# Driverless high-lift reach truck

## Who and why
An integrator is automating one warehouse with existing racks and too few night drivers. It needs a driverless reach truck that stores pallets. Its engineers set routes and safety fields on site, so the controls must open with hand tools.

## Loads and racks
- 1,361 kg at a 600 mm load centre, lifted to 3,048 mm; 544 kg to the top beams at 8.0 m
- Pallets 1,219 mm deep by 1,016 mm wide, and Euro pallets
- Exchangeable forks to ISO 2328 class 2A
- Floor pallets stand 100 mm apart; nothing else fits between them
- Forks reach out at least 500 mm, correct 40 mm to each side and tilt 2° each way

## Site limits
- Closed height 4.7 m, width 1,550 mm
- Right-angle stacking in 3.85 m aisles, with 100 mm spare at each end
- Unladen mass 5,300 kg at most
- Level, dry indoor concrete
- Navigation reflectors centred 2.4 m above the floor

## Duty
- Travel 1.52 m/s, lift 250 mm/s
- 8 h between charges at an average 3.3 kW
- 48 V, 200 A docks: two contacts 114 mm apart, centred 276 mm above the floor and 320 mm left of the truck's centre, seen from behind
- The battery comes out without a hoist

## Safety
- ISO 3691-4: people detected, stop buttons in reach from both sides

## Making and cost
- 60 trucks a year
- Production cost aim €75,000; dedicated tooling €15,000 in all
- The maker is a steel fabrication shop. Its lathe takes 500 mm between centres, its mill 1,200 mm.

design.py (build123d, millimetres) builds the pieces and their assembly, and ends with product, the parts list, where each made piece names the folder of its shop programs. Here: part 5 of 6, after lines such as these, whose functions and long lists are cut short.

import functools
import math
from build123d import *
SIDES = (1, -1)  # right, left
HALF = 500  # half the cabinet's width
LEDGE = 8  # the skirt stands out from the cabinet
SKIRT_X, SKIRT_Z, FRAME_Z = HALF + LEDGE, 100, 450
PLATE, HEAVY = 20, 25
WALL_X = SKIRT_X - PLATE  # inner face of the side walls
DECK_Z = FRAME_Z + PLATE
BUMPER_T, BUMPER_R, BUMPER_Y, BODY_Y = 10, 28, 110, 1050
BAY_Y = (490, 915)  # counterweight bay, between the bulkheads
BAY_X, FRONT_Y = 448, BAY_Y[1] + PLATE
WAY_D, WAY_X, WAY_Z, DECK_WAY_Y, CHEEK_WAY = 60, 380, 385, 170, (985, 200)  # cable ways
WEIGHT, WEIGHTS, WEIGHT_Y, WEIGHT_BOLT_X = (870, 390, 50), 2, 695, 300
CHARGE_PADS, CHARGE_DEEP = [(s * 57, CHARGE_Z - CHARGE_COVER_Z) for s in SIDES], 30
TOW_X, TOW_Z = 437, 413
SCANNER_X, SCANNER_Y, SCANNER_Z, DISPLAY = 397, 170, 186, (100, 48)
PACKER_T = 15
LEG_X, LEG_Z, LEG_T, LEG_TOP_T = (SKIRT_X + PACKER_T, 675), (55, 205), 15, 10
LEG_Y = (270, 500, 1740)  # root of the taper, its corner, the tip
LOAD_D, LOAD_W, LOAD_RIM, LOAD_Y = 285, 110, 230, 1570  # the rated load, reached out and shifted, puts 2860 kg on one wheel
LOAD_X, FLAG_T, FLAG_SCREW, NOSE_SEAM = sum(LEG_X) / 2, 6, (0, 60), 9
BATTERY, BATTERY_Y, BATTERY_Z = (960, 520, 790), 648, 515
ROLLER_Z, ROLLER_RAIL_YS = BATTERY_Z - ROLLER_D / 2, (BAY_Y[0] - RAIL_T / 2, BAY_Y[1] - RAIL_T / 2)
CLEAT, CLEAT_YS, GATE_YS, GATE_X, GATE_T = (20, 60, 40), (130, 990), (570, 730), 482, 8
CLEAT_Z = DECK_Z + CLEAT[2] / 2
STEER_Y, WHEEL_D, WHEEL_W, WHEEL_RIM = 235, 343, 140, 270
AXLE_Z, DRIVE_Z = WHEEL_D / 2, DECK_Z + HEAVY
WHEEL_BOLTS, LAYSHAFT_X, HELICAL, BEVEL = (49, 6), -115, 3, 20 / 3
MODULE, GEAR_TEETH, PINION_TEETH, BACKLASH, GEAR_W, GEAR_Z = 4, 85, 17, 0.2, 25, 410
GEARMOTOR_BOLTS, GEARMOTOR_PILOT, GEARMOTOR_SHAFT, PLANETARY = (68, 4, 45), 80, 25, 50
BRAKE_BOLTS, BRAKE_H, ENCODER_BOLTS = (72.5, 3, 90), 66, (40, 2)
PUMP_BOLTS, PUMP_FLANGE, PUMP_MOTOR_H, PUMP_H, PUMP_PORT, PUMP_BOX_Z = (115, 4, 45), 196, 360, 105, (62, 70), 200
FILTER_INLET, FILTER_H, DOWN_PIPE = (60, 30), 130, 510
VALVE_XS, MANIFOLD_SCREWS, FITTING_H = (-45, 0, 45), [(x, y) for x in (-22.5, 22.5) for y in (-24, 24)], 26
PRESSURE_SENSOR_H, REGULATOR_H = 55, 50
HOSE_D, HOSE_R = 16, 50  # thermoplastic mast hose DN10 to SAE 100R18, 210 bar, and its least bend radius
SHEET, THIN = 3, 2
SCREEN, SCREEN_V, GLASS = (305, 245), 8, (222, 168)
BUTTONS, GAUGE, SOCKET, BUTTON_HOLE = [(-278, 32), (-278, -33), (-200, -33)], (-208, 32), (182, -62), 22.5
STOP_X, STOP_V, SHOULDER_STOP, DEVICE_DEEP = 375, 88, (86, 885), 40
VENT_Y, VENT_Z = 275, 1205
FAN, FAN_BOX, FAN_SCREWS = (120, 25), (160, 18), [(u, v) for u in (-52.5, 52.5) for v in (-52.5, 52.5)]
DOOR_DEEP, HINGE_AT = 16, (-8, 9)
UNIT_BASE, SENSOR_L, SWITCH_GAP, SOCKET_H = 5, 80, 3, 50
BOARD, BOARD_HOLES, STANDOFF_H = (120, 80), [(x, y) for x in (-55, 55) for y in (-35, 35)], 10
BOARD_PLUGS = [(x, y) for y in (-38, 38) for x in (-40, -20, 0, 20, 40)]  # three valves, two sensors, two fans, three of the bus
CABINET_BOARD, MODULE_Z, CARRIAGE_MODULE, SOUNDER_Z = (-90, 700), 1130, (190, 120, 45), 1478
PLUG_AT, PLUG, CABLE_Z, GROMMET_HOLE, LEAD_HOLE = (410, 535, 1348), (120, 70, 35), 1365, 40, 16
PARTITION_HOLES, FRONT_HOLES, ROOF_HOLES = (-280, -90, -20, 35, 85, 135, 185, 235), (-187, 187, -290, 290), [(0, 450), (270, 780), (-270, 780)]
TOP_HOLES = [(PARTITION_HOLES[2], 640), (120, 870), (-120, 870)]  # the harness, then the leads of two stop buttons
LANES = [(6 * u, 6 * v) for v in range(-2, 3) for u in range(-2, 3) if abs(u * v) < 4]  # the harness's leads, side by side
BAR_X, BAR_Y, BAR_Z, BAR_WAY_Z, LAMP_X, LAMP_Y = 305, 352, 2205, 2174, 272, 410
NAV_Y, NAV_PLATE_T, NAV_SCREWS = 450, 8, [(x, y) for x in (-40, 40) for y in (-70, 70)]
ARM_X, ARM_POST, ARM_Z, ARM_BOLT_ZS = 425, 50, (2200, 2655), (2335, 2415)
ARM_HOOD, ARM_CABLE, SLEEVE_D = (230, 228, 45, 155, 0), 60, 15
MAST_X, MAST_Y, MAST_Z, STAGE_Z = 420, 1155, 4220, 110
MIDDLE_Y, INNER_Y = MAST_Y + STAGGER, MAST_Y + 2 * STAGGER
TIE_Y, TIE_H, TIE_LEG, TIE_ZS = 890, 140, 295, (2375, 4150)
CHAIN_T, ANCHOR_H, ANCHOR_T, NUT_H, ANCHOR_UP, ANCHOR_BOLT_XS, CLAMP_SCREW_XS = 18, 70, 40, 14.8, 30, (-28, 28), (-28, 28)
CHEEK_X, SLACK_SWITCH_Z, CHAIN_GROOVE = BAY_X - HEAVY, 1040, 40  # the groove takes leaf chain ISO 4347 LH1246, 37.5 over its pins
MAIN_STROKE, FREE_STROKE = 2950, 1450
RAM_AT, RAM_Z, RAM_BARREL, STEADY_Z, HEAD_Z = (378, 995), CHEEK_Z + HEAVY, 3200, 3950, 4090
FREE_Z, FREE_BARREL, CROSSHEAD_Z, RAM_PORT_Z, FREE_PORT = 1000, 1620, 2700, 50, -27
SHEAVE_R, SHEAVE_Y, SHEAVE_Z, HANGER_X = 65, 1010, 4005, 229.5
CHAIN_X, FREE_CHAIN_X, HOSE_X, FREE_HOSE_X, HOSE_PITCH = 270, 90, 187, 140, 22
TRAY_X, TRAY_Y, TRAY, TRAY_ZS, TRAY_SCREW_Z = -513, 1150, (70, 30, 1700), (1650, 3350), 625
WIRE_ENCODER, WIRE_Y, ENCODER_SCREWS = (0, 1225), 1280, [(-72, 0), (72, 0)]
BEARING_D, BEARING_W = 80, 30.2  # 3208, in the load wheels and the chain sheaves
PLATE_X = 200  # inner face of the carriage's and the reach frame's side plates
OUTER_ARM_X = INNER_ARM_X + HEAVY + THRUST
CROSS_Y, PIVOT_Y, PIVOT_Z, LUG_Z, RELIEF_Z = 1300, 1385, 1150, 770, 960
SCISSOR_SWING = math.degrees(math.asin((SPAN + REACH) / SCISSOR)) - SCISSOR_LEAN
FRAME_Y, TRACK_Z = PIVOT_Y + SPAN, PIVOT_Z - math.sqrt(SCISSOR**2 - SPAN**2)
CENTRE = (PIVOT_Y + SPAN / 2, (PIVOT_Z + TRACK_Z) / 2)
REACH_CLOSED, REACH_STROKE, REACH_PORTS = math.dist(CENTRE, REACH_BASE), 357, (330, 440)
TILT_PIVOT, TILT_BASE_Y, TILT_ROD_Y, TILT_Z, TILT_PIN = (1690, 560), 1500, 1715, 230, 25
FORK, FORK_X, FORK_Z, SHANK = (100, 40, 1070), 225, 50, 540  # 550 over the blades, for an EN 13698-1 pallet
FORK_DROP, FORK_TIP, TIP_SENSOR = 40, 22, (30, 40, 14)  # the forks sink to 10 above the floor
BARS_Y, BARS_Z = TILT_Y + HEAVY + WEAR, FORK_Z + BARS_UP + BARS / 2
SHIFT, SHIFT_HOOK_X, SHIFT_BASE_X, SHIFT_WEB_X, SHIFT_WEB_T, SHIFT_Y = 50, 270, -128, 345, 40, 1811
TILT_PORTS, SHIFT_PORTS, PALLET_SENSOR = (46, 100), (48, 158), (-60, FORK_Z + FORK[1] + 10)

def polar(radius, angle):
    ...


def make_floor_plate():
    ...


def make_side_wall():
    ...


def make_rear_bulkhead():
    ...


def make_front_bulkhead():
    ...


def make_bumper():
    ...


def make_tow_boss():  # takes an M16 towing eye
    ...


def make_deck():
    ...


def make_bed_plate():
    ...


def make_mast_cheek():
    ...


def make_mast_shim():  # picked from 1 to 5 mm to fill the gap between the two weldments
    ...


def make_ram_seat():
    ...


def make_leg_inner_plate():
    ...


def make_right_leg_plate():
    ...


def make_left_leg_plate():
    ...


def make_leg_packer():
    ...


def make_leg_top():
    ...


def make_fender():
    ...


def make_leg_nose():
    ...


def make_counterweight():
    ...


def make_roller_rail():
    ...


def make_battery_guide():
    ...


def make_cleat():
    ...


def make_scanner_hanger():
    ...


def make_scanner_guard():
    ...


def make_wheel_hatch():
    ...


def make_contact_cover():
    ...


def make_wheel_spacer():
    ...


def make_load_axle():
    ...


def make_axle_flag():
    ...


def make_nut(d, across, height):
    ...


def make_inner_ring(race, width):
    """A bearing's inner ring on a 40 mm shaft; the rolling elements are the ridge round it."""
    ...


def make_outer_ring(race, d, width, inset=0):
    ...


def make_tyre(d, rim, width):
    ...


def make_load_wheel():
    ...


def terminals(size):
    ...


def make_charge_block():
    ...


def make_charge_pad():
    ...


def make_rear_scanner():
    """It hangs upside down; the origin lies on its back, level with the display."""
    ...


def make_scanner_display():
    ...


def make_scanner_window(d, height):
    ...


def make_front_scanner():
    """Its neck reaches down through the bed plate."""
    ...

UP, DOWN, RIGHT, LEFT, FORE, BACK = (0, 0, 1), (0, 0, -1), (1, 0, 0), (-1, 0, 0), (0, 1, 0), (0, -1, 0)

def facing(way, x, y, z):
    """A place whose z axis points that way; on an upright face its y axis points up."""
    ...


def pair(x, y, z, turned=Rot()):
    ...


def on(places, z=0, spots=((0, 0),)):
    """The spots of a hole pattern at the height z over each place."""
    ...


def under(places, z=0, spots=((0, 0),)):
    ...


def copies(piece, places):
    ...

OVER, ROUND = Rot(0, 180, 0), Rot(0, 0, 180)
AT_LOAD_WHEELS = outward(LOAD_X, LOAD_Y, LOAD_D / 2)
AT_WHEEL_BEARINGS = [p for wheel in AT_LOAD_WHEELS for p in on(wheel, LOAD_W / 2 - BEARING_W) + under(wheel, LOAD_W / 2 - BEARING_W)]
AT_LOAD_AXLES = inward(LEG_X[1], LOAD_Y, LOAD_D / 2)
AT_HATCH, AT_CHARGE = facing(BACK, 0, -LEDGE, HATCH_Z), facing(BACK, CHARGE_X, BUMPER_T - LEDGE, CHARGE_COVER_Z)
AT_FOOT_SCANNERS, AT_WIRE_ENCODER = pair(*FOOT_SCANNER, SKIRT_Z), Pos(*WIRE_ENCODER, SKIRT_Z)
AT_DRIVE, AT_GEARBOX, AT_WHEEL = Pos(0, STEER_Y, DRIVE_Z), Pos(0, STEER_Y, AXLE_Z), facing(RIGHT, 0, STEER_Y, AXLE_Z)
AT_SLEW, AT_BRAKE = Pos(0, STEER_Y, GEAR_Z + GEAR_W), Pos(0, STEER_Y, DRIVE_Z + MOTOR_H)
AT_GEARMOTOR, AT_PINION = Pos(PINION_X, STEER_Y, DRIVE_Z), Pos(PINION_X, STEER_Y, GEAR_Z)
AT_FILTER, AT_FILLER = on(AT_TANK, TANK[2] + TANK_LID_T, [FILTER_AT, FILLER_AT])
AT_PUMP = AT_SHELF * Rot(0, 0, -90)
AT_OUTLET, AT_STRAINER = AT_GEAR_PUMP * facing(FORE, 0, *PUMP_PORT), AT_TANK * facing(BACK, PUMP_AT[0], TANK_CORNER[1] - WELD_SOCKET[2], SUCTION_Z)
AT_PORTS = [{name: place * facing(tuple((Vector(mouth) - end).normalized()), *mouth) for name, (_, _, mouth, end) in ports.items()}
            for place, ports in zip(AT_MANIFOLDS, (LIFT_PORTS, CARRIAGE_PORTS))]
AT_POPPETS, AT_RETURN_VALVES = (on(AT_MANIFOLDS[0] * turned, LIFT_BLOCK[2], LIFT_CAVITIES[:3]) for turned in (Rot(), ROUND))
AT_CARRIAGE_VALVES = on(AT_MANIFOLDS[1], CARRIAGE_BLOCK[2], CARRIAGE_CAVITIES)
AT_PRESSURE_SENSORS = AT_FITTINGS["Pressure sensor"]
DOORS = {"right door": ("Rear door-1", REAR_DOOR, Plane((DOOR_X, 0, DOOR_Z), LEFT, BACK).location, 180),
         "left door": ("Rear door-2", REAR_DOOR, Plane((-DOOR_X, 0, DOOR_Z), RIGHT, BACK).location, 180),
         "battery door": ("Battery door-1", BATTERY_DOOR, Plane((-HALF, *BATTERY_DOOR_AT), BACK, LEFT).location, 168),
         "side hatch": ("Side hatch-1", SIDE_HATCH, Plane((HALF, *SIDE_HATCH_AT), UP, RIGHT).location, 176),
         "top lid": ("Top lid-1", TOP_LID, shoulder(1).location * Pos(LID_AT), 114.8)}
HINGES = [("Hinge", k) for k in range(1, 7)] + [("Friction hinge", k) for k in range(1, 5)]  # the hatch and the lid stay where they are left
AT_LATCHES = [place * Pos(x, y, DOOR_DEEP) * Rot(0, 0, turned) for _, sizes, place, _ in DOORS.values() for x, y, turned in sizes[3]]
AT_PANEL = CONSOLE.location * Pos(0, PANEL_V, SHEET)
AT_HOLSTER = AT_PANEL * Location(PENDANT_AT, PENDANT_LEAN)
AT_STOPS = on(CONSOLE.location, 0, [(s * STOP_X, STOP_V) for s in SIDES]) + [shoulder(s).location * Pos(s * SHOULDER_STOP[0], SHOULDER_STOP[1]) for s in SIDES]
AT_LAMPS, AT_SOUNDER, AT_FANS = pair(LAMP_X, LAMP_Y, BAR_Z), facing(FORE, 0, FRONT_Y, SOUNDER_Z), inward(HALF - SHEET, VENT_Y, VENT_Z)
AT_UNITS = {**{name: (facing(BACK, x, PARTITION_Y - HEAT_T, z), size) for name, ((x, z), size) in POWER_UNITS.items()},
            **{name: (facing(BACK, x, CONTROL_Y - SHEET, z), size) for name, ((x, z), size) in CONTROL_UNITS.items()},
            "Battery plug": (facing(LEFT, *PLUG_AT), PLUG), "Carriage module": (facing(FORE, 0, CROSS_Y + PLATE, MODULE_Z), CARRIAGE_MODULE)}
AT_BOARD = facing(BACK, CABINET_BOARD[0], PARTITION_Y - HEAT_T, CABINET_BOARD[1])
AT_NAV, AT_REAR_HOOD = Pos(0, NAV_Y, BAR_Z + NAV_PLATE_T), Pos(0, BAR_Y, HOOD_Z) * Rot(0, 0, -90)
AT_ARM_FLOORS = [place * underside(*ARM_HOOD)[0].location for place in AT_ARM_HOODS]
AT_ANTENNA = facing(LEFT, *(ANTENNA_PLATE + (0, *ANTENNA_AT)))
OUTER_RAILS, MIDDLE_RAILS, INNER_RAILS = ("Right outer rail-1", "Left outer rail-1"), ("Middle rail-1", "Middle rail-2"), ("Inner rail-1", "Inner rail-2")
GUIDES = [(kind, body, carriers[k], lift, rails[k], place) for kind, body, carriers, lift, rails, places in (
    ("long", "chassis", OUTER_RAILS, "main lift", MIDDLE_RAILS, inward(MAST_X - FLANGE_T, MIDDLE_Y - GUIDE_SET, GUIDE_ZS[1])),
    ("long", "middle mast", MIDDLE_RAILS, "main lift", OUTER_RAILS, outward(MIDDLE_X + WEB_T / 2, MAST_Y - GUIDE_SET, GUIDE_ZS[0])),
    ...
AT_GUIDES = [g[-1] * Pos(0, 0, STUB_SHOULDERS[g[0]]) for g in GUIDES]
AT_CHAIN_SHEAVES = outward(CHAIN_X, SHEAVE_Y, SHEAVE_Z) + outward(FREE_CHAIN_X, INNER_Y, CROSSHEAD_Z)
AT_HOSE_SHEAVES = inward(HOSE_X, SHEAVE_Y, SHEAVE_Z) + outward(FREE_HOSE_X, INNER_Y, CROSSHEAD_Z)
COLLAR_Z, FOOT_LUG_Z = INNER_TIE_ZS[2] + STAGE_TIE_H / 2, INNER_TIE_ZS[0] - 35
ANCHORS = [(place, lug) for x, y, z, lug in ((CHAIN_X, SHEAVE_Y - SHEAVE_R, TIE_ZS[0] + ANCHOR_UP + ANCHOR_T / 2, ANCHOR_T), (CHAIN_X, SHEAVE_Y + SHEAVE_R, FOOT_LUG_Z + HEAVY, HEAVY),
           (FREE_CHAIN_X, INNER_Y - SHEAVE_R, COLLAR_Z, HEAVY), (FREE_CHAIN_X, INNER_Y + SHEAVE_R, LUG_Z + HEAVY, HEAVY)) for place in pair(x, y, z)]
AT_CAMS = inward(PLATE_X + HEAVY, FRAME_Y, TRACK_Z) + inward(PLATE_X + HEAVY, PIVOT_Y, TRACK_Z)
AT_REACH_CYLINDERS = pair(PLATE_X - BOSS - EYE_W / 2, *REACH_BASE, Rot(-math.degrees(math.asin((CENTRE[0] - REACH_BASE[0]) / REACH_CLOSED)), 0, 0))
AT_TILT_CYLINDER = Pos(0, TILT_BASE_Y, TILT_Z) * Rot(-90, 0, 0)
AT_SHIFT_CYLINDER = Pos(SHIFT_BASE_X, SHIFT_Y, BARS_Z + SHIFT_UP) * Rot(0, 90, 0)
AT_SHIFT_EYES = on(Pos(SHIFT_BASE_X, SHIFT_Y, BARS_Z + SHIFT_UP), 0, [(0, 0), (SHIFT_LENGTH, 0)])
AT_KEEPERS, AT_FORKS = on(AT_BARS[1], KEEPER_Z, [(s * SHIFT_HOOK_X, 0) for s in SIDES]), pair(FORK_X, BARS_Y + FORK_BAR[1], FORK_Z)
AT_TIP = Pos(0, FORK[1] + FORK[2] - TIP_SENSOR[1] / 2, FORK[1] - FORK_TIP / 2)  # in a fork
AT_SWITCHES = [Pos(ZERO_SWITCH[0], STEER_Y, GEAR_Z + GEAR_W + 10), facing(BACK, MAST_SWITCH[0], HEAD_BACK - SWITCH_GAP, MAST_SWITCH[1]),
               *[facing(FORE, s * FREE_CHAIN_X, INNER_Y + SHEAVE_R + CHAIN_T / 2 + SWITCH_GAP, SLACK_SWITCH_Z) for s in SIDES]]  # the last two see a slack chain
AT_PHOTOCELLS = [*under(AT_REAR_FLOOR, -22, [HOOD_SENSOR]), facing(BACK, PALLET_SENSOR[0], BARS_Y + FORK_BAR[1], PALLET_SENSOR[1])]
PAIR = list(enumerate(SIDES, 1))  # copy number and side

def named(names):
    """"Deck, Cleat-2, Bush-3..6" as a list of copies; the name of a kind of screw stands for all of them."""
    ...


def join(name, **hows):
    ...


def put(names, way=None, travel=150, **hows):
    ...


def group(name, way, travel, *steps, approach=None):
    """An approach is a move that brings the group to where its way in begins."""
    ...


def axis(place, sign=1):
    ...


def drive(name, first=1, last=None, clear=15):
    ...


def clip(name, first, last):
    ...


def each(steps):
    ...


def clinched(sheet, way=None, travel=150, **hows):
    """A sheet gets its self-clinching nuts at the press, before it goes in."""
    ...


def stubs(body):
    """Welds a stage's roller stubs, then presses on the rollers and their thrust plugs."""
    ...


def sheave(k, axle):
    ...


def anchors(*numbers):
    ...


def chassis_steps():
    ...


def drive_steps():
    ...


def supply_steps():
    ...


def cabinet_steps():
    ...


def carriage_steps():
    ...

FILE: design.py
def mast_steps():
    through = MAST_Z + 100  # a stage slides in from the foot of the one round it
    return group(
        "mast", FORE, 700,
        put("Anchor tie"),
        *[put(f"Tie leg-{k}", FORE, weld="Anchor tie") + put(rail, FORE, 250, weld=f"Tie leg-{k}") + put(f"Tie leg-{k + 2}", (s, 0, 0), weld=rail)
          + put(f"Ram steady-{k}", (s, 0, 0), weld=rail) for (k, s), rail in zip(PAIR, ("Right outer rail", "Left outer rail"))],
        put("Top tie", BACK, weld="Tie leg-3..4"), *[put(name, LEFT, weld="Left outer rail") for name in named("Tray bracket-1..4")], stubs("chassis"),
        group("middle mast", DOWN, through, put("Head plate"), *[put(rail, FORE, weld="Head plate") for rail in MIDDLE_RAILS],
              *[put(f"Tie block-{n}", BACK, 200, weld=f"Middle rail-{2 - n % 2}") for n in range(1, 9)],
              *[put(f"Middle tie-{n}", BACK, weld=f"Tie block-{2 * n - 1}..{2 * n}") for n in range(1, 5)], join("Middle tie-4", weld="Head plate"),
              put("Stage stop", DOWN, weld="Head plate"),
              *[put(f"Sheave hanger-{k}", DOWN, weld="Head plate") + put(f"Sheave axle-{k}", (s, 0, 0), weld=f"Sheave hanger-{k}") for k, s in PAIR], stubs("middle mast"),
              *[sheave(k, f"Sheave axle-{k}") + put(f"Hose sheave-{k}", (-s, 0, 0), 100) for k, s in PAIR], clip("Sheave circlip", 1, 4)),
        group("inner mast", DOWN, through, put("Inner tie-1"), *[put(rail, FORE, weld="Inner tie-1") for rail in INNER_RAILS],
              *[put(name, BACK, weld="Inner rail-1..2") for name in named("Inner tie-2..4")],
              put("Ram shelf", FORE, 250, weld="Inner tie-2"), put("Ram collar", FORE, 250, weld="Inner tie-3"),
              *[put(f"Foot lug-{k}", BACK, weld="Inner tie-1") + put(f"Shelf gusset-{k}", FORE, 250, weld="Ram shelf, Inner tie-1..2") for k, _ in PAIR],
              *[put(name, FORE, 250, weld="Inner tie-4") for name in named("Carriage stop-1..2")], put("Stage lug", BACK, weld="Inner tie-2"),
              stubs("inner mast"), anchors(3, 4, 5, 6), put("Hose clamp-3..6", FORE), drive("Clamp screw", 5, 12),
              group("free-lift ram", UP, 3300, put("Free ram barrel, Free ram rod"), put("Crosshead", RIGHT, 260, press="Free ram rod"),
                    *[sheave(k + 2, "Crosshead") + put(f"Sheave spacer-{k}", (s, 0, 0)) + put(f"Hose sheave-{k + 2}", (s, 0, 0)) for k, s in PAIR], clip("Sheave circlip", 5, 6)),
              drive("Ram foot screw", 3, 3)),
        carriage_steps(),
        *[put(f"Main ram barrel-{k}, Main ram rod-{k}", DOWN, through) for k, _ in PAIR], drive("Ram head screw"), drive("Ram steady screw"),
        put("Anchor block-1..2", UP), drive("Anchor block screw"), anchors(1, 2),
        put("Clamp packer-1..2", DOWN), put("Hose clamp-1..2", DOWN), drive("Clamp screw", 1, 4, clear=3),
        put("Proximity switch-2", BACK), put("Sensor nut-2", BACK)
    ) + put("Mast shim-1..2", FORE, 200) + drive("Mast bolt") + [{"put": [f"Ram foot screw-{k}"], "path": [[0, 0, -70], [-s * RAM_AT[0], 0, 0], [0, 0, 2300]]} for k, s in PAIR]


def side_shift_steps():
    """The carrier is hung on to the right of its place and slid home; then the cylinder is pinned into both clevises."""
    weldment, _ = group("fork carrier", UP, 0, put("Shift web"), *[put(name, LEFT, weld="Shift web") for name in named("Shift rod lug-1..2")],
                        put("Lower fork bar", DOWN, weld="Shift web"), *[put(name, UP, weld="Lower fork bar") for name in named("Shift end-1..2")],
                        put("Upper fork bar", UP, weld="Shift end-1..2, Shift web"))
    return each([
        [weldment, {"put": ["@fork carrier"], "path": [[80, 0, 0], [0, 0, 70], [0, 200, 0]]}],
        put("Shift hook-1..2", DOWN, 80), drive("Shift hook screw"), put("Shift cylinder barrel, Shift cylinder rod", FORE),
        put("Shift pin-1", DOWN, 53, press="Shift base lug-1"), put("Shift pin-2", DOWN, 53, press="Shift rod lug-1"),
        [{"put": named("Shift pin circlip-1..2"), "path": [[0, 0, 8], [0, 80, 0]]}]])


def outfit_steps():
    return each([
        *[put(f"Front scanner-{k}, Front scanner window-{k}", UP, 200) for k, _ in PAIR], drive("Bed screw", 1, 4),
        put("Cable tray-1", LEFT), put("Cable tray-2", LEFT), drive("Tray screw"),
        *[group(f"sensor arm {k}", UP, 350, put(f"Arm post-{k}"), put(f"Post cap-{k}", UP, weld=f"Arm post-{k}"),
                *[put(f"Post sleeve-{n}", BACK, weld=f"Arm post-{k}") for n in (2 * k - 1, 2 * k)],
                put(f"Arm hood-{k}", (s, 0, 0), weld=f"Arm post-{k}"), clinched(f"Arm hood floor-{k}", axis(floor), weld=f"Arm hood-{k}"),
                put(f"Lead grommet-{k}", (s, 0, 0), 30, snap=f"Arm hood-{k}"), put(f"Blind grommet-{k}", (-s, 0, 0), 30, snap=f"Arm hood-{k}"),
                clinched("Antenna plate", RIGHT) + drive("Antenna plate screw") if s > 0 else [],
                put(f"Side scanner-{k}, Side scanner window-{k}", axis(floor), 80), drive("Arm scanner screw", 4 * k - 3, 4 * k))
          for (k, s), floor in zip(PAIR, AT_ARM_FLOORS)], drive("Arm bolt"), put("Antenna", LEFT), drive("Antenna screw"),
        side_shift_steps(), put("Sensor tab", BACK, 30), drive("Sensor tab screw"), put("Photocell-2", FORE), put("Sensor nut-4", FORE),
        *[put(f"Fork-{k}, Fork tip sensor-{k}", (s, 0, 0), 300) for k, s in PAIR],
        put("Fork lock pin-1..2", UP, 80),
        group("backrest", UP, 400, put("Backrest rail-1"), *[put(name, UP, weld="Backrest rail-1") for name in named("Backrest slat-1..5")],
              put("Backrest rail-2", UP, weld="Backrest slat-1..5"), *[put(f"Backrest post-{k}", (s, 0, 0), weld="Backrest rail-1..2") for k, s in PAIR]),
        drive("Backrest bolt")])


ORDER = chassis_steps() + drive_steps() + supply_steps() + cabinet_steps() + mast_steps() + outfit_steps()


# ======== What moves

BODIES, JOINTS, COUPLES, LOOPS, STOPS = {"chassis": ["Floor plate-1"]}, [], [], [], []


def joint(name, kind, carrier, body, at, way, names, **more):
    BODIES[body] = named(names)
    JOINTS.append({"name": name, "type": kind, "on": carrier, "moves": body, "at": list(at), "axis": list(way), **more})


def wheel(name, carrier, place, names):
    joint(name, "hinge", carrier, name, place.position, RIGHT, names)


def couple(follower, driver, between, **how):
    COUPLES.append({"follows": follower, "drive": driver, "between": named(between), **how})


def stop(name, between, *values):
    STOPS.extend({"joint": name, "at": value, "between": named(between)} for value in values)


joint("steer", "hinge", "chassis", "steering", AT_SLEW.position, UP, "Gearbox case, Steering gear, Slewing bearing inner ring, Inner ring screw, Zero mark screw", range=[-90, 90])

joint("steering pinion", "hinge", "chassis", "steering pinion", AT_GEARMOTOR.position, UP, "Steering motor shaft, Steering pinion, Key-3, Set screw")
couple("steering pinion", "steer", "Steering pinion, Steering gear", ratio=-GEAR_TEETH / PINION_TEETH)
joint("steering rotor", "hinge", "chassis", "steering rotor", AT_GEARMOTOR.position, UP, "Steering motor rotor")
couple("steering rotor", "steering pinion", "Steering motor rotor, Steering motor shaft", ratio=PLANETARY, unit=True)
joint("travel", "hinge", "steering", "drive wheel", AT_WHEEL.position, LEFT, "Gearbox output, Drive wheel, Drive tyre, Wheel bolt")
joint("layshaft", "hinge", "steering", "layshaft", (LAYSHAFT_X, STEER_Y, 2 * AXLE_Z), UP, "Gearbox layshaft")
joint("traction rotor", "hinge", "chassis", "traction rotor", AT_DRIVE.position, UP, "Traction motor rotor, Gearbox input, Brake disc, Key-1..2")
couple("layshaft", "travel", "Gearbox layshaft, Gearbox output", ratio=-BEVEL, unit=True)
couple("traction rotor", "layshaft", "Gearbox input, Gearbox layshaft", ratio=-HELICAL, unit=True)
for k, _ in PAIR:
    wheel(f"load wheel {k}", "chassis", AT_LOAD_WHEELS[k - 1], f"Load wheel-{k}, Load tyre-{k}, Wheel bearing outer ring-{2 * k - 1}..{2 * k}")

joint("main lift", "slide", "chassis", "middle mast", (0, MIDDLE_Y, STAGE_Z), UP,
      "Head plate, Stage stop, Middle rail-1..2, Tie block-1..8, Middle tie-1..4, Sheave hanger-1..2, Sheave axle-1..2, Long stub-3..4, Short stub-1..2, "
      "Mast roller inner ring-3..6, Thrust shim-3..6, Thrust plug-3..6, Sheave bearing inner ring-1..2, Sheave circlip-1..4, Main ram rod-1..2, Ram head screw", range=[0, MAIN_STROKE])
joint("inner stage", "slide", "middle mast", "inner mast", (0, INNER_Y, STAGE_Z), UP,
      "Inner rail-1..2, Inner tie-1..4, Foot lug-1..2, Carriage stop-1..2, Stage lug, Ram shelf, Shelf gusset-1..2, Ram collar, Short stub-3..4, Mast roller inner ring-7..8, "
      "Thrust shim-7..8, Thrust plug-7..8, Free ram barrel, Ram foot screw-3, Chain anchor-3..6, Anchor nut-5..12, Hose clamp-3..6, Clamp screw-5..12", range=[0, MAIN_STROKE])
joint("free lift", "slide", "inner mast", "carriage", (0, INNER_Y, LUG_Z), UP,
      "Carriage side-1..2, Carriage back, Carriage tie, Chain lug-1..2, Pivot boss-1..2, Carriage stub-1..6, Mast roller inner ring-9..14, Thrust shim-9..14, Thrust plug-9..14, "
      "Short pin-1..2, Long pin-1..2, Pin circlip-1..2, Pin circlip-5..6, Chain anchor-7..8, Anchor nut-13..16, Wire post, Carriage valve block, Carriage valve-1..3, "
      "Port plug-3..4, Hose fitting-6..7, Small hose fitting-1..4, Back tilt regulator, Forward tilt regulator, Carriage block screw, Carriage module, Module screw, "
      "Reach buffer-1..2, Proximity switch-3..4, Sensor nut-5..6, Hose clamp-7, Clamp screw-13..14", range=[-FORK_DROP, 2 * FREE_STROKE])
joint("free ram", "slide", "inner mast", "crosshead", (0, INNER_Y, CROSSHEAD_Z), UP,
      "Free ram rod, Crosshead, Sheave bearing inner ring-3..4, Sheave spacer-1..2, Sheave circlip-5..6", range=[-FORK_DROP / 2, FREE_STROKE])
COUPLES += [{"follows": "inner stage", "drive": "main lift", "ratio": 1, "cable": True},  # by the leaf chains
            {"follows": "free ram", "drive": "free lift", "ratio": 0.5, "cable": True}]
stop("main lift", "Main ram rod, Main ram barrel", 0, MAIN_STROKE)
stop("free lift", "Free ram rod, Free ram barrel", -FORK_DROP, 2 * FREE_STROKE)
for k, (_, body, _, lift, rail, _) in enumerate(GUIDES, 1):
    wheel(f"mast roller {k}", body, AT_GUIDES[k - 1], f"Mast roller-{k}")
    couple(f"mast roller {k}", lift, f"Mast roller-{k}, {rail}", friction=True)
for k, body in enumerate(("middle mast", "middle mast", "crosshead", "crosshead"), 1):  # the chains and hoses turn them
    wheel(f"chain sheave {k}", body, AT_CHAIN_SHEAVES[k - 1], f"Chain sheave-{k}, Sheave bearing outer ring-{k}, Bore circlip-{k}")
    wheel(f"hose sheave {k}", body, AT_HOSE_SHEAVES[k - 1], f"Hose sheave-{k}")

joint("reach", "hinge", "carriage", "inner arms", (0, PIVOT_Y, PIVOT_Z), RIGHT,
      "Inner scissor arm-1..2, Centre shaft, Shaft spacer-1..2, Middle spacer, Shaft end plate-1..2, End plate screw, Bush-1..2, Inner arm stub-1..2, "
      "Track roller inner ring-1..2, Roller circlip-1..2, Grease nipple-1..2", range=[0, SCISSOR_SWING])
for (k, s), cylinder in zip(PAIR, AT_REACH_CYLINDERS):
    joint(f"outer arm {k}", "hinge", "inner arms", f"outer arm {k}", (s * OUTER_ARM_X, *CENTRE), RIGHT,
          f"Outer scissor arm-{k}, Bush-{k + 2}, Centre bush-{k}, Outer arm stub-{k}, Track roller inner ring-{k + 2}, Roller circlip-{k + 2}, "
          f"Arm hub-{k}, Centre bush-{k + 2}, Grease nipple-{k + 2}, Grease nipple-{k + 4}, Arm end cover-{k}, End cover screw-{2 * k - 1}..{2 * k}")
    wheel(f"track roller {k}", "inner arms", AT_CAMS[k - 1], f"Track roller-{k}")
    wheel(f"track roller {k + 2}", f"outer arm {k}", AT_CAMS[k + 1], f"Track roller-{k + 2}")
    wheel(f"reach barrel {k}", "carriage", cylinder, f"Reach cylinder barrel-{k}")
    joint(f"reach rod {k}", "slide", f"reach barrel {k}", f"reach rod {k}", cylinder.position, axis(cylinder), f"Reach cylinder rod-{k}", range=[0, REACH_STROKE])
    LOOPS.append({"between": [f"reach rod {k}", "inner arms"], "at": [cylinder.position.X, *CENTRE], "axis": RIGHT})
    LOOPS.append({"between": ["carriage", f"track roller {k + 2}"], "type": "slot", "along": UP, "at": [s * (PLATE_X + HEAVY / 2), PIVOT_Y, TRACK_Z], "axis": RIGHT})
joint("reach frame", "hinge", "outer arm 1", "reach frame", (OUTER_ARM_X, FRAME_Y, PIVOT_Z), RIGHT,
      "Reach frame side-1..2, Reach frame back, Reach frame floor, Pivot boss-3..4, Long pin-3..4, Pin circlip-3..4, Pin circlip-7..8, Short pin-3..4, "
      "Tilt base lug-1..2, Tilt pin-1, Tilt pin circlip-1")
LOOPS.append({"between": ["reach frame", "track roller 1"], "type": "slot", "along": UP, "at": [PLATE_X + HEAVY / 2, FRAME_Y, TRACK_Z], "axis": RIGHT})

joint("tilt", "hinge", "reach frame", "tilt frame", (0, *TILT_PIVOT), RIGHT,
      "Tilt plate, Tilt ear-1..2, Tilt rod lug-1..2, Bush-5..6, Wear channel-1..2, Wear screw-1..6, Tilt pin-2, Tilt pin circlip-2, "
      "Shift base lug-1..2, Shift pin-1, Shift pin circlip-1, Grease nipple-7..8", range=[-3, 4])
wheel("tilt barrel", "reach frame", AT_TILT_CYLINDER, "Tilt cylinder barrel")
joint("tilt rod", "slide", "tilt barrel", "tilt rod", AT_TILT_CYLINDER.position, FORE, "Tilt cylinder rod", range=[-17.4, 23.1])
LOOPS.append({"between": ["tilt rod", "tilt frame"], "at": [0, TILT_ROD_Y, TILT_Z], "axis": RIGHT})
joint("side shift", "slide", "tilt frame", "forks", (0, BARS_Y, BARS_Z), RIGHT,
      "Upper fork bar, Lower fork bar, Shift end-1..2, Shift web, Shift hook-1..2, Shift hook screw, Shift rod lug-1..2, Shift pin-2, Shift pin circlip-2, "
      "Fork-1..2, Fork tip sensor-1..2, Fork lock pin-1..2, Sensor tab, Sensor tab screw, Photocell-2, Sensor nut-4, "
      "Backrest post-1..2, Backrest rail-1..2, Backrest slat-1..5, Backrest bolt", range=[-SHIFT, SHIFT])
joint("shift barrel", "hinge", "tilt frame", "shift barrel", AT_SHIFT_CYLINDER.position, UP, "Shift cylinder barrel")
joint("shift rod", "slide", "shift barrel", "shift rod", AT_SHIFT_CYLINDER.position, RIGHT, "Shift cylinder rod", range=[-SHIFT, SHIFT])
LOOPS.append({"between": ["shift rod", "forks"], "at": list(AT_SHIFT_EYES[1].position), "axis": UP})
stop("side shift", "Shift cylinder rod, Shift cylinder barrel", -SHIFT, SHIFT)

for k, (name, (leaf, sizes, place, opens)) in enumerate(DOORS.items()):
    latches, hinges = range(2 * k + 1, 2 * k + 1 + len(sizes[3])), HINGES[2 * k:2 * k + 2]
    kind, first = hinges[0]
    joint(name, "hinge", "chassis", name, (place * Pos(HINGE_AT[0], 0, HINGE_AT[1])).position, -place.y_axis.direction,
          leaf + "".join(f", {kind} leaf-{m}" for _, m in hinges) + "".join(f", Latch housing-{n}, Latch nut-{n}" for n in latches),
          range=[0, opens], after={f"latch {n}": 90 for n in latches}, holds_by="hand" if kind == "Hinge" else [f"{kind} base-{first}", f"{kind} leaf-{first}"])
    for n in latches:  # a stop inside the latch ends its quarter turn
        joint(f"latch {n}", "hinge", name, f"latch {n}", AT_LATCHES[n - 1].position, axis(AT_LATCHES[n - 1]), f"Latch lever-{n}, Latch cam-{n}",
              holds_by=[f"Latch housing-{n}", f"Latch lever-{n}"])


# ======== Chains, hoses and cables

CHASSIS, RUBBER, RED, LEAD, ORANGE = "chassis", "black rubber", "red rubber", "grey rubber", "#d9691e rubber"
POWER_D, SIGNAL_D, AUX_D, REACH_HOSE_D, BEND = 12, 5, 8, 13, 3.4  # diameters; bend radius in diameters
LOOP_R, LOOP_DROP = 50, 480  # the scissor's loop: its radius, and how far under the centre shaft its legs would meet
REACH_SLACK, REACH_HOSE_OUT = (1250, 610), (96, 150)  # a bow (y, z) gives slack for the reach barrels' swing; the hoses' straight ends
(TRUNK_X, TOWER_RISER_Y), RISER_Y, FAN_Y = TOP_HOLES[0], 262, 760


def to(x=None, y=None, z=None):
    """The next corner of a run; what is left out stays as it was."""
    return x, y, z


def spot(place, x=0, y=0, z=0):
    return tuple((place * Pos(x, y, z)).position)


def run(d, *stations):
    """Points and directions along corners that are rounded off. A name says which body carries the corners after it;
    three names carry the start, the crown and the end of a bend that opens. A fourth number is a corner's own radius."""
    bodies, corners = [CHASSIS] * 3, []
    for station in stations:
        if isinstance(station, str):
            bodies = [station] * 3
        elif isinstance(station[0], str):
            bodies = station
        else:
            before = tuple(corners[-1][1]) if corners else station
            corners.append((bodies, Vector([b if v is None else v for v, b in zip(station[:3], before)]), station[3] if station[3:] else BEND * d))
    ways = [(b[1] - a[1]).normalized() for a, b in zip(corners, corners[1:])]
    points = [(corners[0][0][0], corners[0][1], ways[0])]
    for ((first, body, last), corner, radius), a, b in zip(corners[1:], ways, ways[1:]):
        half = math.radians(a.get_angle(b)) / 2
        crown = [(body, corner + (b - a).normalized() * radius * (1 / math.cos(half) - 1), (a + b).normalized())] if half > 0.5 else []
        points += [(first, corner - a * radius * math.tan(half), a), *crown, (last, corner + b * radius * math.tan(half), b)]
    points.append((bodies[-1], corners[-1][1], ways[-1]))
    return [[body, [round(v, 2) for v in at], [round(v, 4) for v in way]] for k, (body, at, way) in enumerate(points) if not k or (at - points[k - 1][1]).length > 1]


def cable(d, finish, *stations):
    return {"d": d, "finish": finish, "through": run(d, *stations)}


def lead(*stations):
    return cable(SIGNAL_D, LEAD, *stations)


def terminal(name, k, y):
    """A unit's terminal, and the corner in front of it."""
    place, size = AT_UNITS[name]
    at = spot(place, *terminals(size)[k], size[2])
    return [at, (at[0], y, at[2])]


def jumper(d, finish, y, first, k, second, n, *between):
    return cable(d, finish, *terminal(first, k, y), *between, *terminal(second, n, y)[::-1])


def link(first, k, second, n):
    """A copper bar between two neighbouring terminals."""
    return cable(POWER_D, "copper", terminal(first, k, 0)[0], terminal(second, n, 0)[0])


def plug(k, out=30):
    x, y = BOARD_PLUGS[k]
    return [spot(AT_BOARD, x, y + math.copysign(v, y), STANDOFF_H + 4.5) for v in (0, out)]


def port(block_number, name, out=HOSE_R, fitting=FITTING_H):
    return [spot(AT_PORTS[block_number][name], z=fitting + v) for v in (0, out)]


def tail(place, deep=DEVICE_DEEP, out=25):
    return [spot(place, z=-deep), spot(place, z=-deep - math.copysign(out, deep))]


def trunk(lane, z, name, k):
    """The harness from the cabinet, joined at the height z, to a unit in the tower."""
    across, deep = LANES[lane]
    end = terminal(name, k, FAN_Y)
    return [(TRUNK_X + across, RISER_Y + deep, z), to(z=CABLE_Z - deep), to(y=TOWER_RISER_Y + deep), to(z=end[0][2]), *end[::-1]]


def from_below(lane, name, k):
    """Up through the deck and across the cabinet into the harness."""
    z = 956 + 6 * lane
    return [to(-WAY_X + 6 * lane - 12, DECK_WAY_Y + 12), to(z=z), to(x=TRUNK_X - 40), *trunk(15 - lane, z, name, k)]


def from_the_front(lane, side):
    """Through the bulkheads, over the counterweights."""
    x = 6 * lane - 12
    return [to(x=side * WAY_X + x), to(z=WAY_Z), *[to(y=WEIGHT_Y), to(x=x - WAY_X)] * (side > 0)]


def over(body, x, y, z):
    return [body, *[(x, y - s * SHEAVE_R, z + SHEAVE_R, SHEAVE_R) for s in SIDES]]


def over_the_battery(x0, x1):
    return [to(x=x0, z=CABLE_Z), to(y=680), (x1, 850, CABLE_Z)]


def up_the_mast(side, lane):
    """From the front wall over the head sheave and round the inner mast's foot; lane 1 is the outer one."""
    x, inner = (side * (v + lane * HOSE_PITCH / 2) for v in (HOSE_X, FREE_HOSE_X))
    return [to(y=FRONT_Y + 58), to(z=2000), (x, SHEAVE_Y - SHEAVE_R, 2280), *over("middle mast", x, SHEAVE_Y, SHEAVE_Z),
            "inner mast", (x, SHEAVE_Y + SHEAVE_R, 125, HOSE_R), (inner, INNER_Y - 41, 125, HOSE_R), to(z=192), to(y=INNER_Y - SHEAVE_R, z=248)]


def to_the_carriage(side, lane, y):
    x = side * (FREE_HOSE_X + lane * HOSE_PITCH / 2)
    turn_round = [(x, v, LUG_Z - 60, min(HOSE_R, (y - INNER_Y - SHEAVE_R) / 2)) for v in (INNER_Y + SHEAVE_R, y)]
    return [*up_the_mast(side, lane), to(z=COLLAR_Z), *over("crosshead", x, INNER_Y, CROSSHEAD_Z), "carriage", *turn_round]


def along_the_scissor(x):
    """A loop hangs under the centre shaft, and unwinds from it as the arms open."""
    return [(x, PIVOT_Y + 20, PIVOT_Z + 40), to(z=PIVOT_Z - 30), ("inner arms", "reach rod 1", "outer arm 1"), (x, CENTRE[0], CENTRE[1] - LOOP_DROP, LOOP_R),
            "reach frame", (x, FRAME_Y - 10, PIVOT_Z - 30), to(z=PIVOT_Z + 40), to(y=FRAME_Y + 65)]


def coiled_cord(xs=(190, 310), y=-40, zs=(1260, 1200), bottom=835, radius=16, pitch=13):
    """The pendant's cord hangs in a loop in front of the right door."""
    loop = (xs[1] - xs[0]) / 2
    down, round_ = zs[0] - bottom, math.pi * loop

    def winding(s):
        angle = min(max(s - down, 0), round_) / loop
        out = loop + radius * math.cos(2 * math.pi * s / pitch)
        return Vector(xs[0] + loop - out * math.cos(angle), y + radius * math.sin(2 * math.pi * s / pitch),
                      bottom - out * math.sin(angle) + max(down - s, s - down - round_, 0))

    steps = [pitch * k / 6 for k in range(6 * int((down + round_ + zs[1] - bottom) / pitch) + 4)]
    coil = [[CHASSIS, [round(v, 2) for v in winding(s)], [round(v, 4) for v in (winding(s + 0.01) - winding(s - 0.01)).normalized()]] for s in steps]
    first, last = Vector(coil[0][1]), Vector(coil[-1][1])
    start = run(SIGNAL_D, *tail(AT_PANEL * Pos(SOCKET), -SOCKET_H, 15), (first.X, y - 25, 1325), tuple(first - Vector(coil[0][2]) * 25), tuple(first))
    end = run(SIGNAL_D, tuple(last), tuple(last + Vector(coil[-1][2]) * 25), to(z=last.Z + 45), *[spot(AT_HOLSTER, 0, v, THIN + 26) for v in (-165, -120)])
    return {"d": SIGNAL_D, "finish": RUBBER, "through": start[:-1] + coil + end[1:]}


def chains():
    top = [spot(place, z=ANCHOR_H) for place, _ in ANCHORS]
    return [cable(CHAIN_T, "blackened steel", fixed, top[k], *over(carrier, top[k][0], y, z), lifted, top[k + 2])
            for ks, fixed, carrier, y, z, lifted in (((0, 1), CHASSIS, "middle mast", SHEAVE_Y, SHEAVE_Z, "inner mast"),
                                                     ((4, 5), "inner mast", "crosshead", INNER_Y, CROSSHEAD_Z, "carriage")) for k in ks]


def hoses():
    """At 30 l/min: suction 0.9 m/s; pressure hose DN12, 4.4 m/s; return DN16, 2.5 m/s; mast hoses DN10, 6 m/s at most. Reach DN8; tilt and shift DN4."""
    ways, inlet = PARTITION_HOLES[3:], spot(AT_FILTER, 0, *FILTER_INLET)
    pressure, feed, drain = port(0, "P", 62), port(1, "P"), port(1, "T")
    upward = lambda name, x0, x1: [*port(0, name, 25), (x0, 305, 1290), *over_the_battery(x0, x1)]
    downward = lambda name, y, x0, x1: [*port(0, name, 55), to(y=y), to(z=1200), (x0, 310, CABLE_Z), *over_the_battery(x0, x1)[1:]]
    ram = lambda s: [to(y=RAM_AT[1]), to(z=RAM_Z + RAM_PORT_Z), to(x=s * (RAM_AT[0] - 32.5))]
    reach = lambda n: ["reach barrel 1", *[spot(AT_REACH_CYLINDERS[0], 0, -v, REACH_PORTS[n]) for v in (REACH_HOSE_OUT[n], 44)]]
    tilt = lambda n: [to(z=380 + 20 * n), "tilt barrel", *[spot(AT_TILT_CYLINDER, 0, -v, TILT_PORTS[n]) for v in (110, 50)]]
    shift = lambda n: [to(z=TILT_PIVOT[1]), "tilt frame", *[spot(AT_SHIFT_CYLINDER, 0, -v, SHIFT_PORTS[n]) for v in (115, 42)]]
    hose, small, pair_x = functools.partial(cable, HOSE_D, RUBBER), functools.partial(cable, AUX_D, RUBBER, "carriage"), HOSE_D / 2
    return [
        cable(19, RUBBER, spot(AT_OUTLET, z=FITTING_H), (*spot(AT_OUTLET, z=FITTING_H + 62), 62), (None, None, pressure[1][2], 62), (pressure[1][0], None, None, 62),
              (*pressure[1], 62), pressure[0]),
        cable(23, RUBBER, port(0, "T")[0], to(x=inlet[0]), inlet),
        hose(*upward("A1", ways[0], FRONT_HOLES[2]), *ram(-1)), hose(*downward("B1", 172, ways[4], FRONT_HOLES[3]), *ram(1)),
        hose(*upward("A3", ways[2], HOSE_X - pair_x), *up_the_mast(1, -1), to(z=FREE_Z + RAM_PORT_Z), spot(Pos(0, INNER_Y, FREE_Z), *polar(45, FREE_PORT), RAM_PORT_Z)),
        hose(*upward("A2", ways[1], -HOSE_X - pair_x), *to_the_carriage(-1, 1, feed[0][1]), (*feed[1], HOSE_R), feed[0]),
        hose(*downward("B2", 200, ways[3], HOSE_X + pair_x), *to_the_carriage(1, 1, feed[0][1]), to(z=LUG_Z + 5), to(y=drain[0][1], z=840), (*drain[1], HOSE_R), drain[0]),
        cable(REACH_HOSE_D, RUBBER, "carriage", *port(1, "A1", 45), to(135, 1400), to(z=670), *reach(0)),
        cable(REACH_HOSE_D, RUBBER, "carriage", *port(1, "B1", 45), "reach barrel 1", to(None, *REACH_SLACK), *reach(1)),
        *[cable(REACH_HOSE_D, RUBBER, "reach barrel 1", spot(AT_REACH_CYLINDERS[0], -11, -37, z), "reach barrel 2", spot(AT_REACH_CYLINDERS[1], 11, -37, z)) for z in REACH_PORTS],
        small(*port(1, "A2", 200, REGULATOR_H), *along_the_scissor(95), *tilt(0)),
        small(*port(1, "B2", 30, REGULATOR_H), to(100, 1420), to(180, 1420), to(180, 1375, 1000), to(z=PIVOT_Z + 40), *along_the_scissor(125), *tilt(1)),
        small(*port(1, "A3", 224), *along_the_scissor(-105), *shift(1)),
        small(*port(1, "B3", 40), to(-184, 1345), to(z=PIVOT_Z + 40), *along_the_scissor(-125), *shift(0))]


def power_cables():
    pole = lambda x, y: (x * (BATTERY[0] - 12) / 6, BATTERY_Y + y * (BATTERY[1] - 12) / 4, BATTERY_Z + BATTERY[2] - 50)
    socket = lambda k: terminal("Battery plug", k, 0)[0]
    minus, plus = PARTITION_HOLES[:2]
    charge = lambda k, z: [*tail(AT_CHARGE * Pos(CHARGE_PADS[k]), CHARGE_DEEP + 20, 45 + 15 * k), (-WAY_X + 8 - 16 * k, DECK_WAY_Y - 12, WAY_Z), to(z=z)]
    return [
        cable(POWER_D, RED, socket(0), to(x=300), to(*pole(1, 0.5)[:2]), pole(1, 0.5)),
        cable(POWER_D, RUBBER, socket(1), to(x=280), to(*pole(1, -0.5)[:2]), pole(1, -0.5)),
        cable(POWER_D, RED, socket(3), to(x=plus), to(y=400, z=CABLE_Z), to(y=205), *terminal("Main fuse", 3, 205)[::-1]),
        cable(POWER_D, RUBBER, socket(2), to(x=minus), to(y=400, z=CABLE_Z), to(y=225), *terminal("Traction controller", 5, 225)[::-1]),
        jumper(POWER_D, RED, 255, "Main fuse", 2, "Line contactor", 1), link("Line contactor", 0, "Second contactor", 1),
        jumper(POWER_D, RED, 225, "Second contactor", 0, "Traction controller", 1), jumper(POWER_D, RED, 225, "Second contactor", 2, "Pump controller", 1),
        jumper(POWER_D, RUBBER, 185, "Traction controller", 6, "Pump controller", 5),
        cable(POWER_D, RED, *charge(0, 490), *terminal("Charge contactor", 2, DECK_WAY_Y - 12)[::-1]),
        jumper(POWER_D, RED, 140, "Charge contactor", 5, "Charge fuse", 0, to(z=860), to(x=-230)), link("Charge fuse", 3, "Main fuse", 3),
        cable(POWER_D, RUBBER, *charge(1, 490), *terminal("Charge contactor", 0, DECK_WAY_Y - 12)[::-1]),
        jumper(POWER_D, RUBBER, 215, "Charge contactor", 3, "Traction controller", 0),
        *[cable(POWER_D, ORANGE, *terminal("Traction controller", 2 + k, STEER_Y - 113), to(z=900 + 16 * k), to(x=26 * k - 26), to(z=DRIVE_Z + 285)) for k in range(3)],
        *[cable(POWER_D, ORANGE, *terminal("Pump controller", k, box[1]), to(x=box[0]), box) for k, x in ((2, 32), (3, 18), (4, -18)) for box in [spot(AT_PUMP, x, -106, PUMP_BOX_Z + 35)]],
        jumper(AUX_D, RUBBER, 240, "Pump controller", 0, "Control fuses", 3, to(x=-305, z=960)), jumper(AUX_D, RUBBER, 260, "Control fuses", 2, "Steering controller", 7),
        jumper(AUX_D, RED, 280, "Main fuse", 0, "Control fuses", 1, to(x=-325, z=830)), jumper(AUX_D, RED, 270, "Control fuses", 0, "Converter", 6),
        jumper(AUX_D, RUBBER, 260, "Steering controller", 0, "Converter", 5),
        cable(AUX_D, ORANGE, *tail(AT_GEARMOTOR, -325, 40), to(x=-275), *terminal("Steering controller", 9, 255)[::-1])]


def cabinet_leads():
    computer, safety, encoder = "Vehicle computer", "Safety controller", AT_BRAKE * Pos(0, 0, BRAKE_H)
    fan_x, pump_box = HALF - SHEET - FAN_BOX[1] - FAN[1] / 2, spot(AT_PUMP, -32, -106, PUMP_BOX_Z + 35)
    device = lambda at: tail(AT_PANEL * Pos(at))
    coil = lambda place, out: [spot(place, 0, v, 51) for v in (out, 30)]
    coils = lambda k: [*plug(k, 50 - 7 * k), to(x=20 - 7 * k), to(z=930)]
    scanner = lambda k, s: [spot(AT_FOOT_SCANNERS[k], 0, -52, CHEEK_WAY[1] - SKIRT_Z - 4), to(y=CHEEK_WAY[0]), *from_the_front(4 - k, s)]
    return [
        lead(spot(AT_BRAKE, -82.5, 0, 40), to(x=-115), to(z=930), *trunk(16, 930, safety, 14)),
        lead(*terminal("Traction controller", 9, STEER_Y), to(z=1140), to(x=-70), *trunk(17, 1140, safety, 15)),
        lead(*terminal("Second contactor", 3, 265), to(z=979), *trunk(18, 979, safety, 16)),
        lead(*terminal("Charge contactor", 4, 200), to(z=950), to(x=-70), *trunk(19, 950, safety, 17)),
        lead(*plug(5), to(y=190), to(z=1075), (-fan_x, VENT_Y - 45, 1075), to(z=VENT_Z - FAN[0] / 2)),
        lead(*plug(6), to(y=104), to(z=VENT_Z + 10), to(x=fan_x), to(y=VENT_Y - FAN[0] / 2)),
        lead(spot(encoder, -29, 0, 20), to(x=-55), to(z=1100), to(x=-339), *terminal("Traction controller", 8, STEER_Y)[::-1]),
        lead(*tail(AT_SWITCHES[0], -SENSOR_L, 40), to(y=100), to(x=-323), to(z=787), terminal("Steering controller", 4, 0)[0]),
        lead(*terminal("Pump controller", 11, pump_box[1]), to(x=pump_box[0]), pump_box),
        *[lead(*terminal(name, k, 200), to(z=1170), *device(BUTTONS[0])[::-1]) for name, k in (("Converter", 7), ("Traction controller", 10))],
        lead(*plug(7, 45), (-45, 325, 850), to(z=965), *trunk(6, 965, safety, 12)),
        lead(*plug(8, 60), (-30, 330, 860), to(z=985), (-75, 245, 1000), *terminal("Pump controller", 9, 245)[::-1]),
        jumper(SIGNAL_D, LEAD, 250, "Pump controller", 8, "Traction controller", 7, to(z=1095), to(x=-365)),
        jumper(SIGNAL_D, LEAD, 195, "Pump controller", 7, "Steering controller", 6),
        *[lead(*coils(k), (-7 * k, 224, 1010), to(z=end[0][2]), *end) for k, place in enumerate(AT_POPPETS) for end in [coil(place, 55 + 7 * k)]],
        *[lead(*coils(k), *coil(AT_RETURN_VALVES[2 - k], 70)) for k in (0, 2)],
        lead(*tail(AT_PRESSURE_SENSORS[0], -PRESSURE_SENSOR_H, 50), to(x=40), *trunk(20, 940, safety, 18)),
        lead(*tail(AT_PRESSURE_SENSORS[1], -PRESSURE_SENSOR_H, 20), to(z=1160), *trunk(20, 1160, safety, 18)),  # a Y-lead: both sensors' cores share one sheath in the harness
        lead(*terminal("Converter", 8, 215), to(z=944), to(x=-70), *trunk(10, 944, computer, 0)),
        lead(*terminal("Converter", 9, 208), to(z=938), to(x=-70), *trunk(9, 938, safety, 0)),
        lead(*terminal("Line contactor", 3, 275), to(z=985), *trunk(8, 985, safety, 1)),
        lead(*terminal("Pump controller", 6, 240), to(z=1120), *trunk(4, 1120, computer, 1)),
        lead(*tail(encoder, -36, 15), *trunk(7, 975, safety, 2)),
        lead(*tail(AT_PANEL * Pos(0, SCREEN_V - 60), 48), *trunk(1, 1240, "Ethernet switch", 0)),
        lead(*device(SOCKET), *trunk(3, 1220, computer, 2)), lead(*device(BUTTONS[2]), *trunk(0, 1250, computer, 3)),
        lead(*device(GAUGE), *device(BUTTONS[0])[::-1]), lead(*device(BUTTONS[1]), *tail(AT_STOPS[1])[::-1]),
        lead(*tail(AT_STOPS[0]), to(x=60, z=1190), *trunk(2, 1190, safety, 3)), lead(*tail(AT_STOPS[1]), to(x=-120, z=1200), *trunk(5, 1200, safety, 4)),
        *[lead(*tail(AT_STOPS[k + 1], out=20), (*TOP_HOLES[k], 1335), to(z=1520), *terminal(safety, 16 - 5 * k, FAN_Y)[::-1]) for k, _ in PAIR],
        lead((SCANNER_X, 40, SCANNER_Z + 49), to(z=FRAME_Z - 12), to(x=-WAY_X - 12), *from_below(0, safety, 5)),
        lead(*tail(AT_SWITCHES[1], -SENSOR_L), to(x=TRAY_X + 15), to(y=TRAY_Y - 8), to(z=760), (-478, 1100, CHEEK_WAY[1] + 4), to(y=CHEEK_WAY[0] + 6),
             *from_the_front(1, -1), *from_below(1, computer, 4)),
        lead(spot(AT_WIRE_ENCODER, 62, 0, 75), to(x=85), to(y=CHEEK_WAY[0] - 8), *from_the_front(2, -1), *from_below(2, safety, 19)),
        *[lead(*scanner(k - 1, s), *from_below(5 - k, safety, 6 + k)) for k, s in PAIR]]


def tower_leads():
    computer, switch = "Vehicle computer", "Ethernet switch"
    from_the_cap = lambda x, y, name, k: [(x, NAV_Y + y, BAR_WAY_Z), to(z=1960), *terminal(name, k, FAN_Y)[::-1]]
    return [
        lead(spot(AT_NAV), *from_the_cap(0, 0, switch, 3)),
        lead(*tail(AT_SOUNDER, out=120), *terminal(computer, 5, 775)[::-1]),
        *[lead((s * (LAMP_X - 10), LAMP_Y, BAR_WAY_Z), *from_the_cap(s * 7, 0, computer, 9 - k)) for k, s in PAIR],
        lead(*tail(AT_PHOTOCELLS[0], -SENSOR_L, 14), (0, BAR_Y - 30, BAR_WAY_Z), *from_the_cap(0, -7, computer, 6)),
        jumper(SIGNAL_D, LEAD, 790, computer, 11, switch, 4), jumper(SIGNAL_D, LEAD, 815, "Radio", 2, switch, 5), jumper(SIGNAL_D, LEAD, 815, computer, 10, "Radio", 0),
        jumper(SIGNAL_D, LEAD, 780, computer, 12, "Safety controller", 13),
        lead(*tail(AT_ANTENNA, -30), (ROOF_HOLES[1][0], ROOF_HOLES[1][1] - 7, 2200), to(z=1950), *terminal("Radio", 5, 800)[::-1]),
        *[lead(*tail(AT_ARM_FLOORS[k - 1], 45 - SHEET, 20), (s * (ARM_X + 55), TIE_Y - ARM_POST / 2, ARM_Z[1] - ARM_CABLE), to(x=s * (ARM_X - 12)), to(z=ARM_Z[0] - 40),
               (*ROOF_HOLES[k], 2080), to(z=1720), *terminal("Safety controller", 11 - k, FAN_Y - 10)[::-1]) for k, s in PAIR]]

def carriage_leads():
    module, front = "Carriage module", CROSS_Y + PLATE + CARRIAGE_MODULE[2] + 18
    outward_by = lambda k, x: ["carriage", *terminal(module, k, PIVOT_Y + 55), (x, PIVOT_Y + 26, PIVOT_Z - 90), *along_the_scissor(x)[2:]]
    photocell = tail(AT_PHOTOCELLS[1], -SENSOR_L, 30)
    heel = lambda fork: [spot(fork * AT_TIP, 0, -TIP_SENSOR[1] / 2), spot(fork, 0, -60, FORK[1] / 2 - 0.5)]
    return [
        cable(10, LEAD, *plug(9, 80), (-45, 345, 900), to(z=1000), (-58, 300, 1080), to(z=1280), (PARTITION_HOLES[1], 300, CABLE_Z - 11), to(y=395),
              (-105, 470, CABLE_Z - 35), (-165, 790, CABLE_Z - 35), (HOSE_D / 2 - HOSE_X, 890, CABLE_Z),
              *to_the_carriage(-1, -1, CROSS_Y + 45), to(z=MODULE_Z), to(x=2 - CARRIAGE_MODULE[0] / 2)),
        *[lead("carriage", *terminal(module, k, spot(valve, z=51)[1]), *[spot(valve, 0, v, 51) for v in (75, 30)]) for k, valve in zip((1, 2, 4), AT_CARRIAGE_VALVES)],
        *[lead("carriage", *terminal(module, k, front), *tail(switch, -SENSOR_L, 19)[::-1]) for k, switch in zip((0, 6), AT_SWITCHES[2:])],
        lead("carriage", *terminal(module, 5, front), (-62, front, 1020), (-95, 1335, 985), to(z=740), "reach barrel 2", to(None, *REACH_SLACK), *[spot(AT_REACH_CYLINDERS[1], 0, -v, 490) for v in (70, 30)]),
        lead(*outward_by(7, 85), to(z=360), "tilt barrel", *[spot(AT_TILT_CYLINDER, v, 0, 120) for v in (85, 36.5)]),
        lead(*outward_by(12, -85), to(z=TILT_PIVOT[1]), "tilt frame", (-85, photocell[1][1], BARS_Z), "forks", *photocell[::-1]),
        *[lead("forks", *heel(fork), to(x=PALLET_SENSOR[0] + s * 60), *photocell[::-1]) for s, fork in zip(SIDES, AT_FORKS)],
        lead(*outward_by(13, -115), to(z=TILT_PIVOT[1]), "tilt frame", *[spot(AT_SHIFT_CYLINDER, 0, -v, 70) for v in (115, 30)]),
        cable(1, "steel", spot(AT_WIRE_ENCODER, 0, WIRE_Y - WIRE_ENCODER[1], 140), "carriage", to(z=LUG_Z + 5))]


# 48 V, 350 A, insulated from the chassis: battery, battery plug, main fuse, two contactors in series, then the traction and pump controllers
#   (50 mm2, red and black) and, by a two-core cable and the 40 A control fuse, the steering controller. Each controller feeds its motor
#   (orange) and reads its encoder; the steering controller also reads the zero switch.
# Key supply: the key switch's second contact takes 48 V from behind the 15 A control fuse to the traction controller's key input, and a core
#   of the CAN leads takes it on to the other two. It feeds their logic and precharges their capacitors; only then do the contactors close.
# Charging, 200 A: both contacts are dead until the safety controller closes the two-pole charge contactor, which reaches the battery by
#   its own fuse, ahead of the line contactors. It closes only at the dock and while both fans turn; a scanner's stop leaves it closed.
# 24 V, 20 A: the converter lies ahead of the line contactors, behind the 15 A control fuse, and the key switch turns it on. It feeds the
#   vehicle computer and the safety controller, whose relay feeds the output board and the carriage module (grey leads of several cores,
#   with CAN or Ethernet). The board drives the lift block's five coils, feeds each fan by its own 1 A fuse and reads their
#   open-collector speed outputs. The sealed module, at the end of the mast cable,
#   drives the reach, tilt and shift valves and reads their encoders, the slack-chain switches
#   both fork tips. The computer has the mast switch, pendant, start button, beacons;
#   the Ethernet switch has the navigation scanner, touchscreen and radio.
# Air: the fans blow about 120 m3/h in at the side vents, over the controllers and motors, under the partition, across the cells and out at the
#   front wall. EN 62485-3 asks 46 m3/h at a finishing charge of 35 A; the leads to the tower are sealed.
# Stop circuit: four stop buttons, the reset button, five scanners and the encoder's second channel go to the safety controller. One channel
#   drops the line contactor, the other the second contactor; both break the brake's supply, which runs from the traction controller through
#   them, and take away its torque enable. A stop button also drops the relay of board and module, and the charge contactor.
#   Away from the dock a scanner drops that relay too, so the poppet valves shut and the forks stop sinking.
# Limits, kept by the safety controller from the speed, height and pressure sensors: 1.52 m/s body first, 0.61 m/s forks first, and 0.3 m/s
#   with the forks under 50 or over 500 mm; no lift beyond the load chart. The truck stands while the scissor is out.
#   The free-lift ram's sensor weighs the load until that ram meets its stop, with the forks at 2990; from there the main rams' sensor does:
#   67 bar empty and 5 bar more for 100 kg, so 94 bar at the 544 kg that the top allows.
CABLES = chains() + hoses() + power_cables() + cabinet_leads() + tower_leads() + carriage_leads() + [coiled_cord()]


if __name__ == "__main__":
    assembly = Compound(children=[
        Pos(0, 0, SKIRT_Z) * make_floor_plate(),  # Floor plate-1
        *copies(make_side_wall(), pair(WALL_X + PLATE / 2, 0, 0)),  # Side wall
        Pos(0, BAY_Y[0], 0) * make_rear_bulkhead(),  # Rear bulkhead-1
        Pos(0, FRONT_Y, 0) * make_front_bulkhead(),  # Front bulkhead-1
        Pos() * make_bumper(),  # Bumper-1
        *copies(make_tow_boss(), [facing(FORE, s * TOW_X, BUMPER_T - LEDGE, TOW_Z) for s in SIDES]),  # Tow boss
        Pos(0, 0, FRAME_Z) * make_deck(),  # Deck-1
        Pos(0, 0, SKIRT_Z) * make_bed_plate(),  # Bed plate-1
        *copies(make_mast_cheek(), pair(CHEEK_X + HEAVY / 2, 0, 0)),  # Mast cheek
        *copies(make_mast_shim(), pair((MAST_X + CHEEK_X) / 2, 0, 0)),  # Mast shim
        *copies(make_ram_seat(), [Pos(s * RAM_AT[0], RAM_AT[1], RAM_Z - HEAVY / 2) * Rot(0, 90 - 90 * s, 0) for s in SIDES]),  # Ram seat
        *copies(make_leg_packer(), pair(SKIRT_X + PACKER_T / 2, (LEG_Y[1] + BODY_Y) / 2, 150)),  # Leg packer
        *copies(make_leg_inner_plate(), pair(LEG_X[0] + LEG_T / 2, 0, 0)),  # Leg inner plate
        Pos() * make_right_leg_plate(),  # Right leg plate-1
        Pos() * make_left_leg_plate(),  # Left leg plate-1
        *copies(make_leg_top(), [Pos(0, 0, LEG_Z[1] - LEG_TOP_T / 2) * turned for turned in (Rot(), OVER)]),  # Leg top
        *copies(make_fender(), pair(LOAD_X, 0, 0)),  # Fender
        *copies(make_leg_nose(), pair(LOAD_X, LEG_Y[2], 0)),  # Leg nose
        *copies(make_roller_rail(), [Pos(0, y, DECK_Z) for y in ROLLER_RAIL_YS]),  # Roller rail
        *copies(make_battery_guide(), pair(415, BATTERY_Y - BATTERY[1] / 2 - 2, DECK_Z)),  # Battery guide
        *copies(make_cleat(), [p for x, ys in ((HALF - SHEET, CLEAT_YS), (GATE_X, GATE_YS)) for y in ys for p in pair(x - CLEAT[0] / 2, y, CLEAT_Z)]),  # Cleat
        Pos(0, SCANNER_Y, 0) * make_scanner_hanger(),  # Scanner hanger-1
        *copies(make_counterweight(), [Pos(0, WEIGHT_Y, SKIRT_Z + PLATE + k * WEIGHT[2]) for k in range(WEIGHTS)]),  # Counterweight
        *copies(make_load_wheel(), AT_LOAD_WHEELS),  # Load wheel
        *copies(make_tyre(LOAD_D, LOAD_RIM, LOAD_W), AT_LOAD_WHEELS),  # Load tyre
        *copies(make_inner_ring(60, BEARING_W), AT_WHEEL_BEARINGS),  # Wheel bearing inner ring
        *copies(make_outer_ring(60, BEARING_D, BEARING_W), AT_WHEEL_BEARINGS),  # Wheel bearing outer ring
        *copies(make_wheel_spacer(), on(AT_WHEEL_BEARINGS, BEARING_W)),  # Wheel spacer
        *copies(make_load_axle(), AT_LOAD_AXLES),  # Load axle
        *copies(make_axle_flag(), AT_LOAD_AXLES),  # Axle flag
        AT_HATCH * make_wheel_hatch(),  # Wheel hatch-1
        AT_CHARGE * Pos(0, 0, BUMPER_T) * make_contact_cover(),  # Contact cover-1
        AT_CHARGE * make_charge_block(),  # Charging block-1
        *copies(make_charge_pad(), on(AT_CHARGE, 0, CHARGE_PADS)),  # Charging contact
        *copies(make_nut(10, 16, 8.4), under(AT_CHARGE, CHARGE_DEEP, CHARGE_PADS)),  # Contact nut
        Pos(SCANNER_X, SCANNER_Y, SCANNER_Z) * make_rear_scanner(),  # Rear safety scanner-1
        facing(DOWN, SCANNER_X, SCANNER_Y - 90, SCANNER_Z - 76) * make_scanner_window(125, 70),  # Rear scanner window-1
        facing(BACK, SCANNER_X, SCANNER_Y - 160, SCANNER_Z) * make_scanner_display(),  # Status display-1
        Pos() * make_scanner_guard(),  # Scanner guard-1
        *copies(make_front_scanner(), AT_FOOT_SCANNERS),  # Front scanner
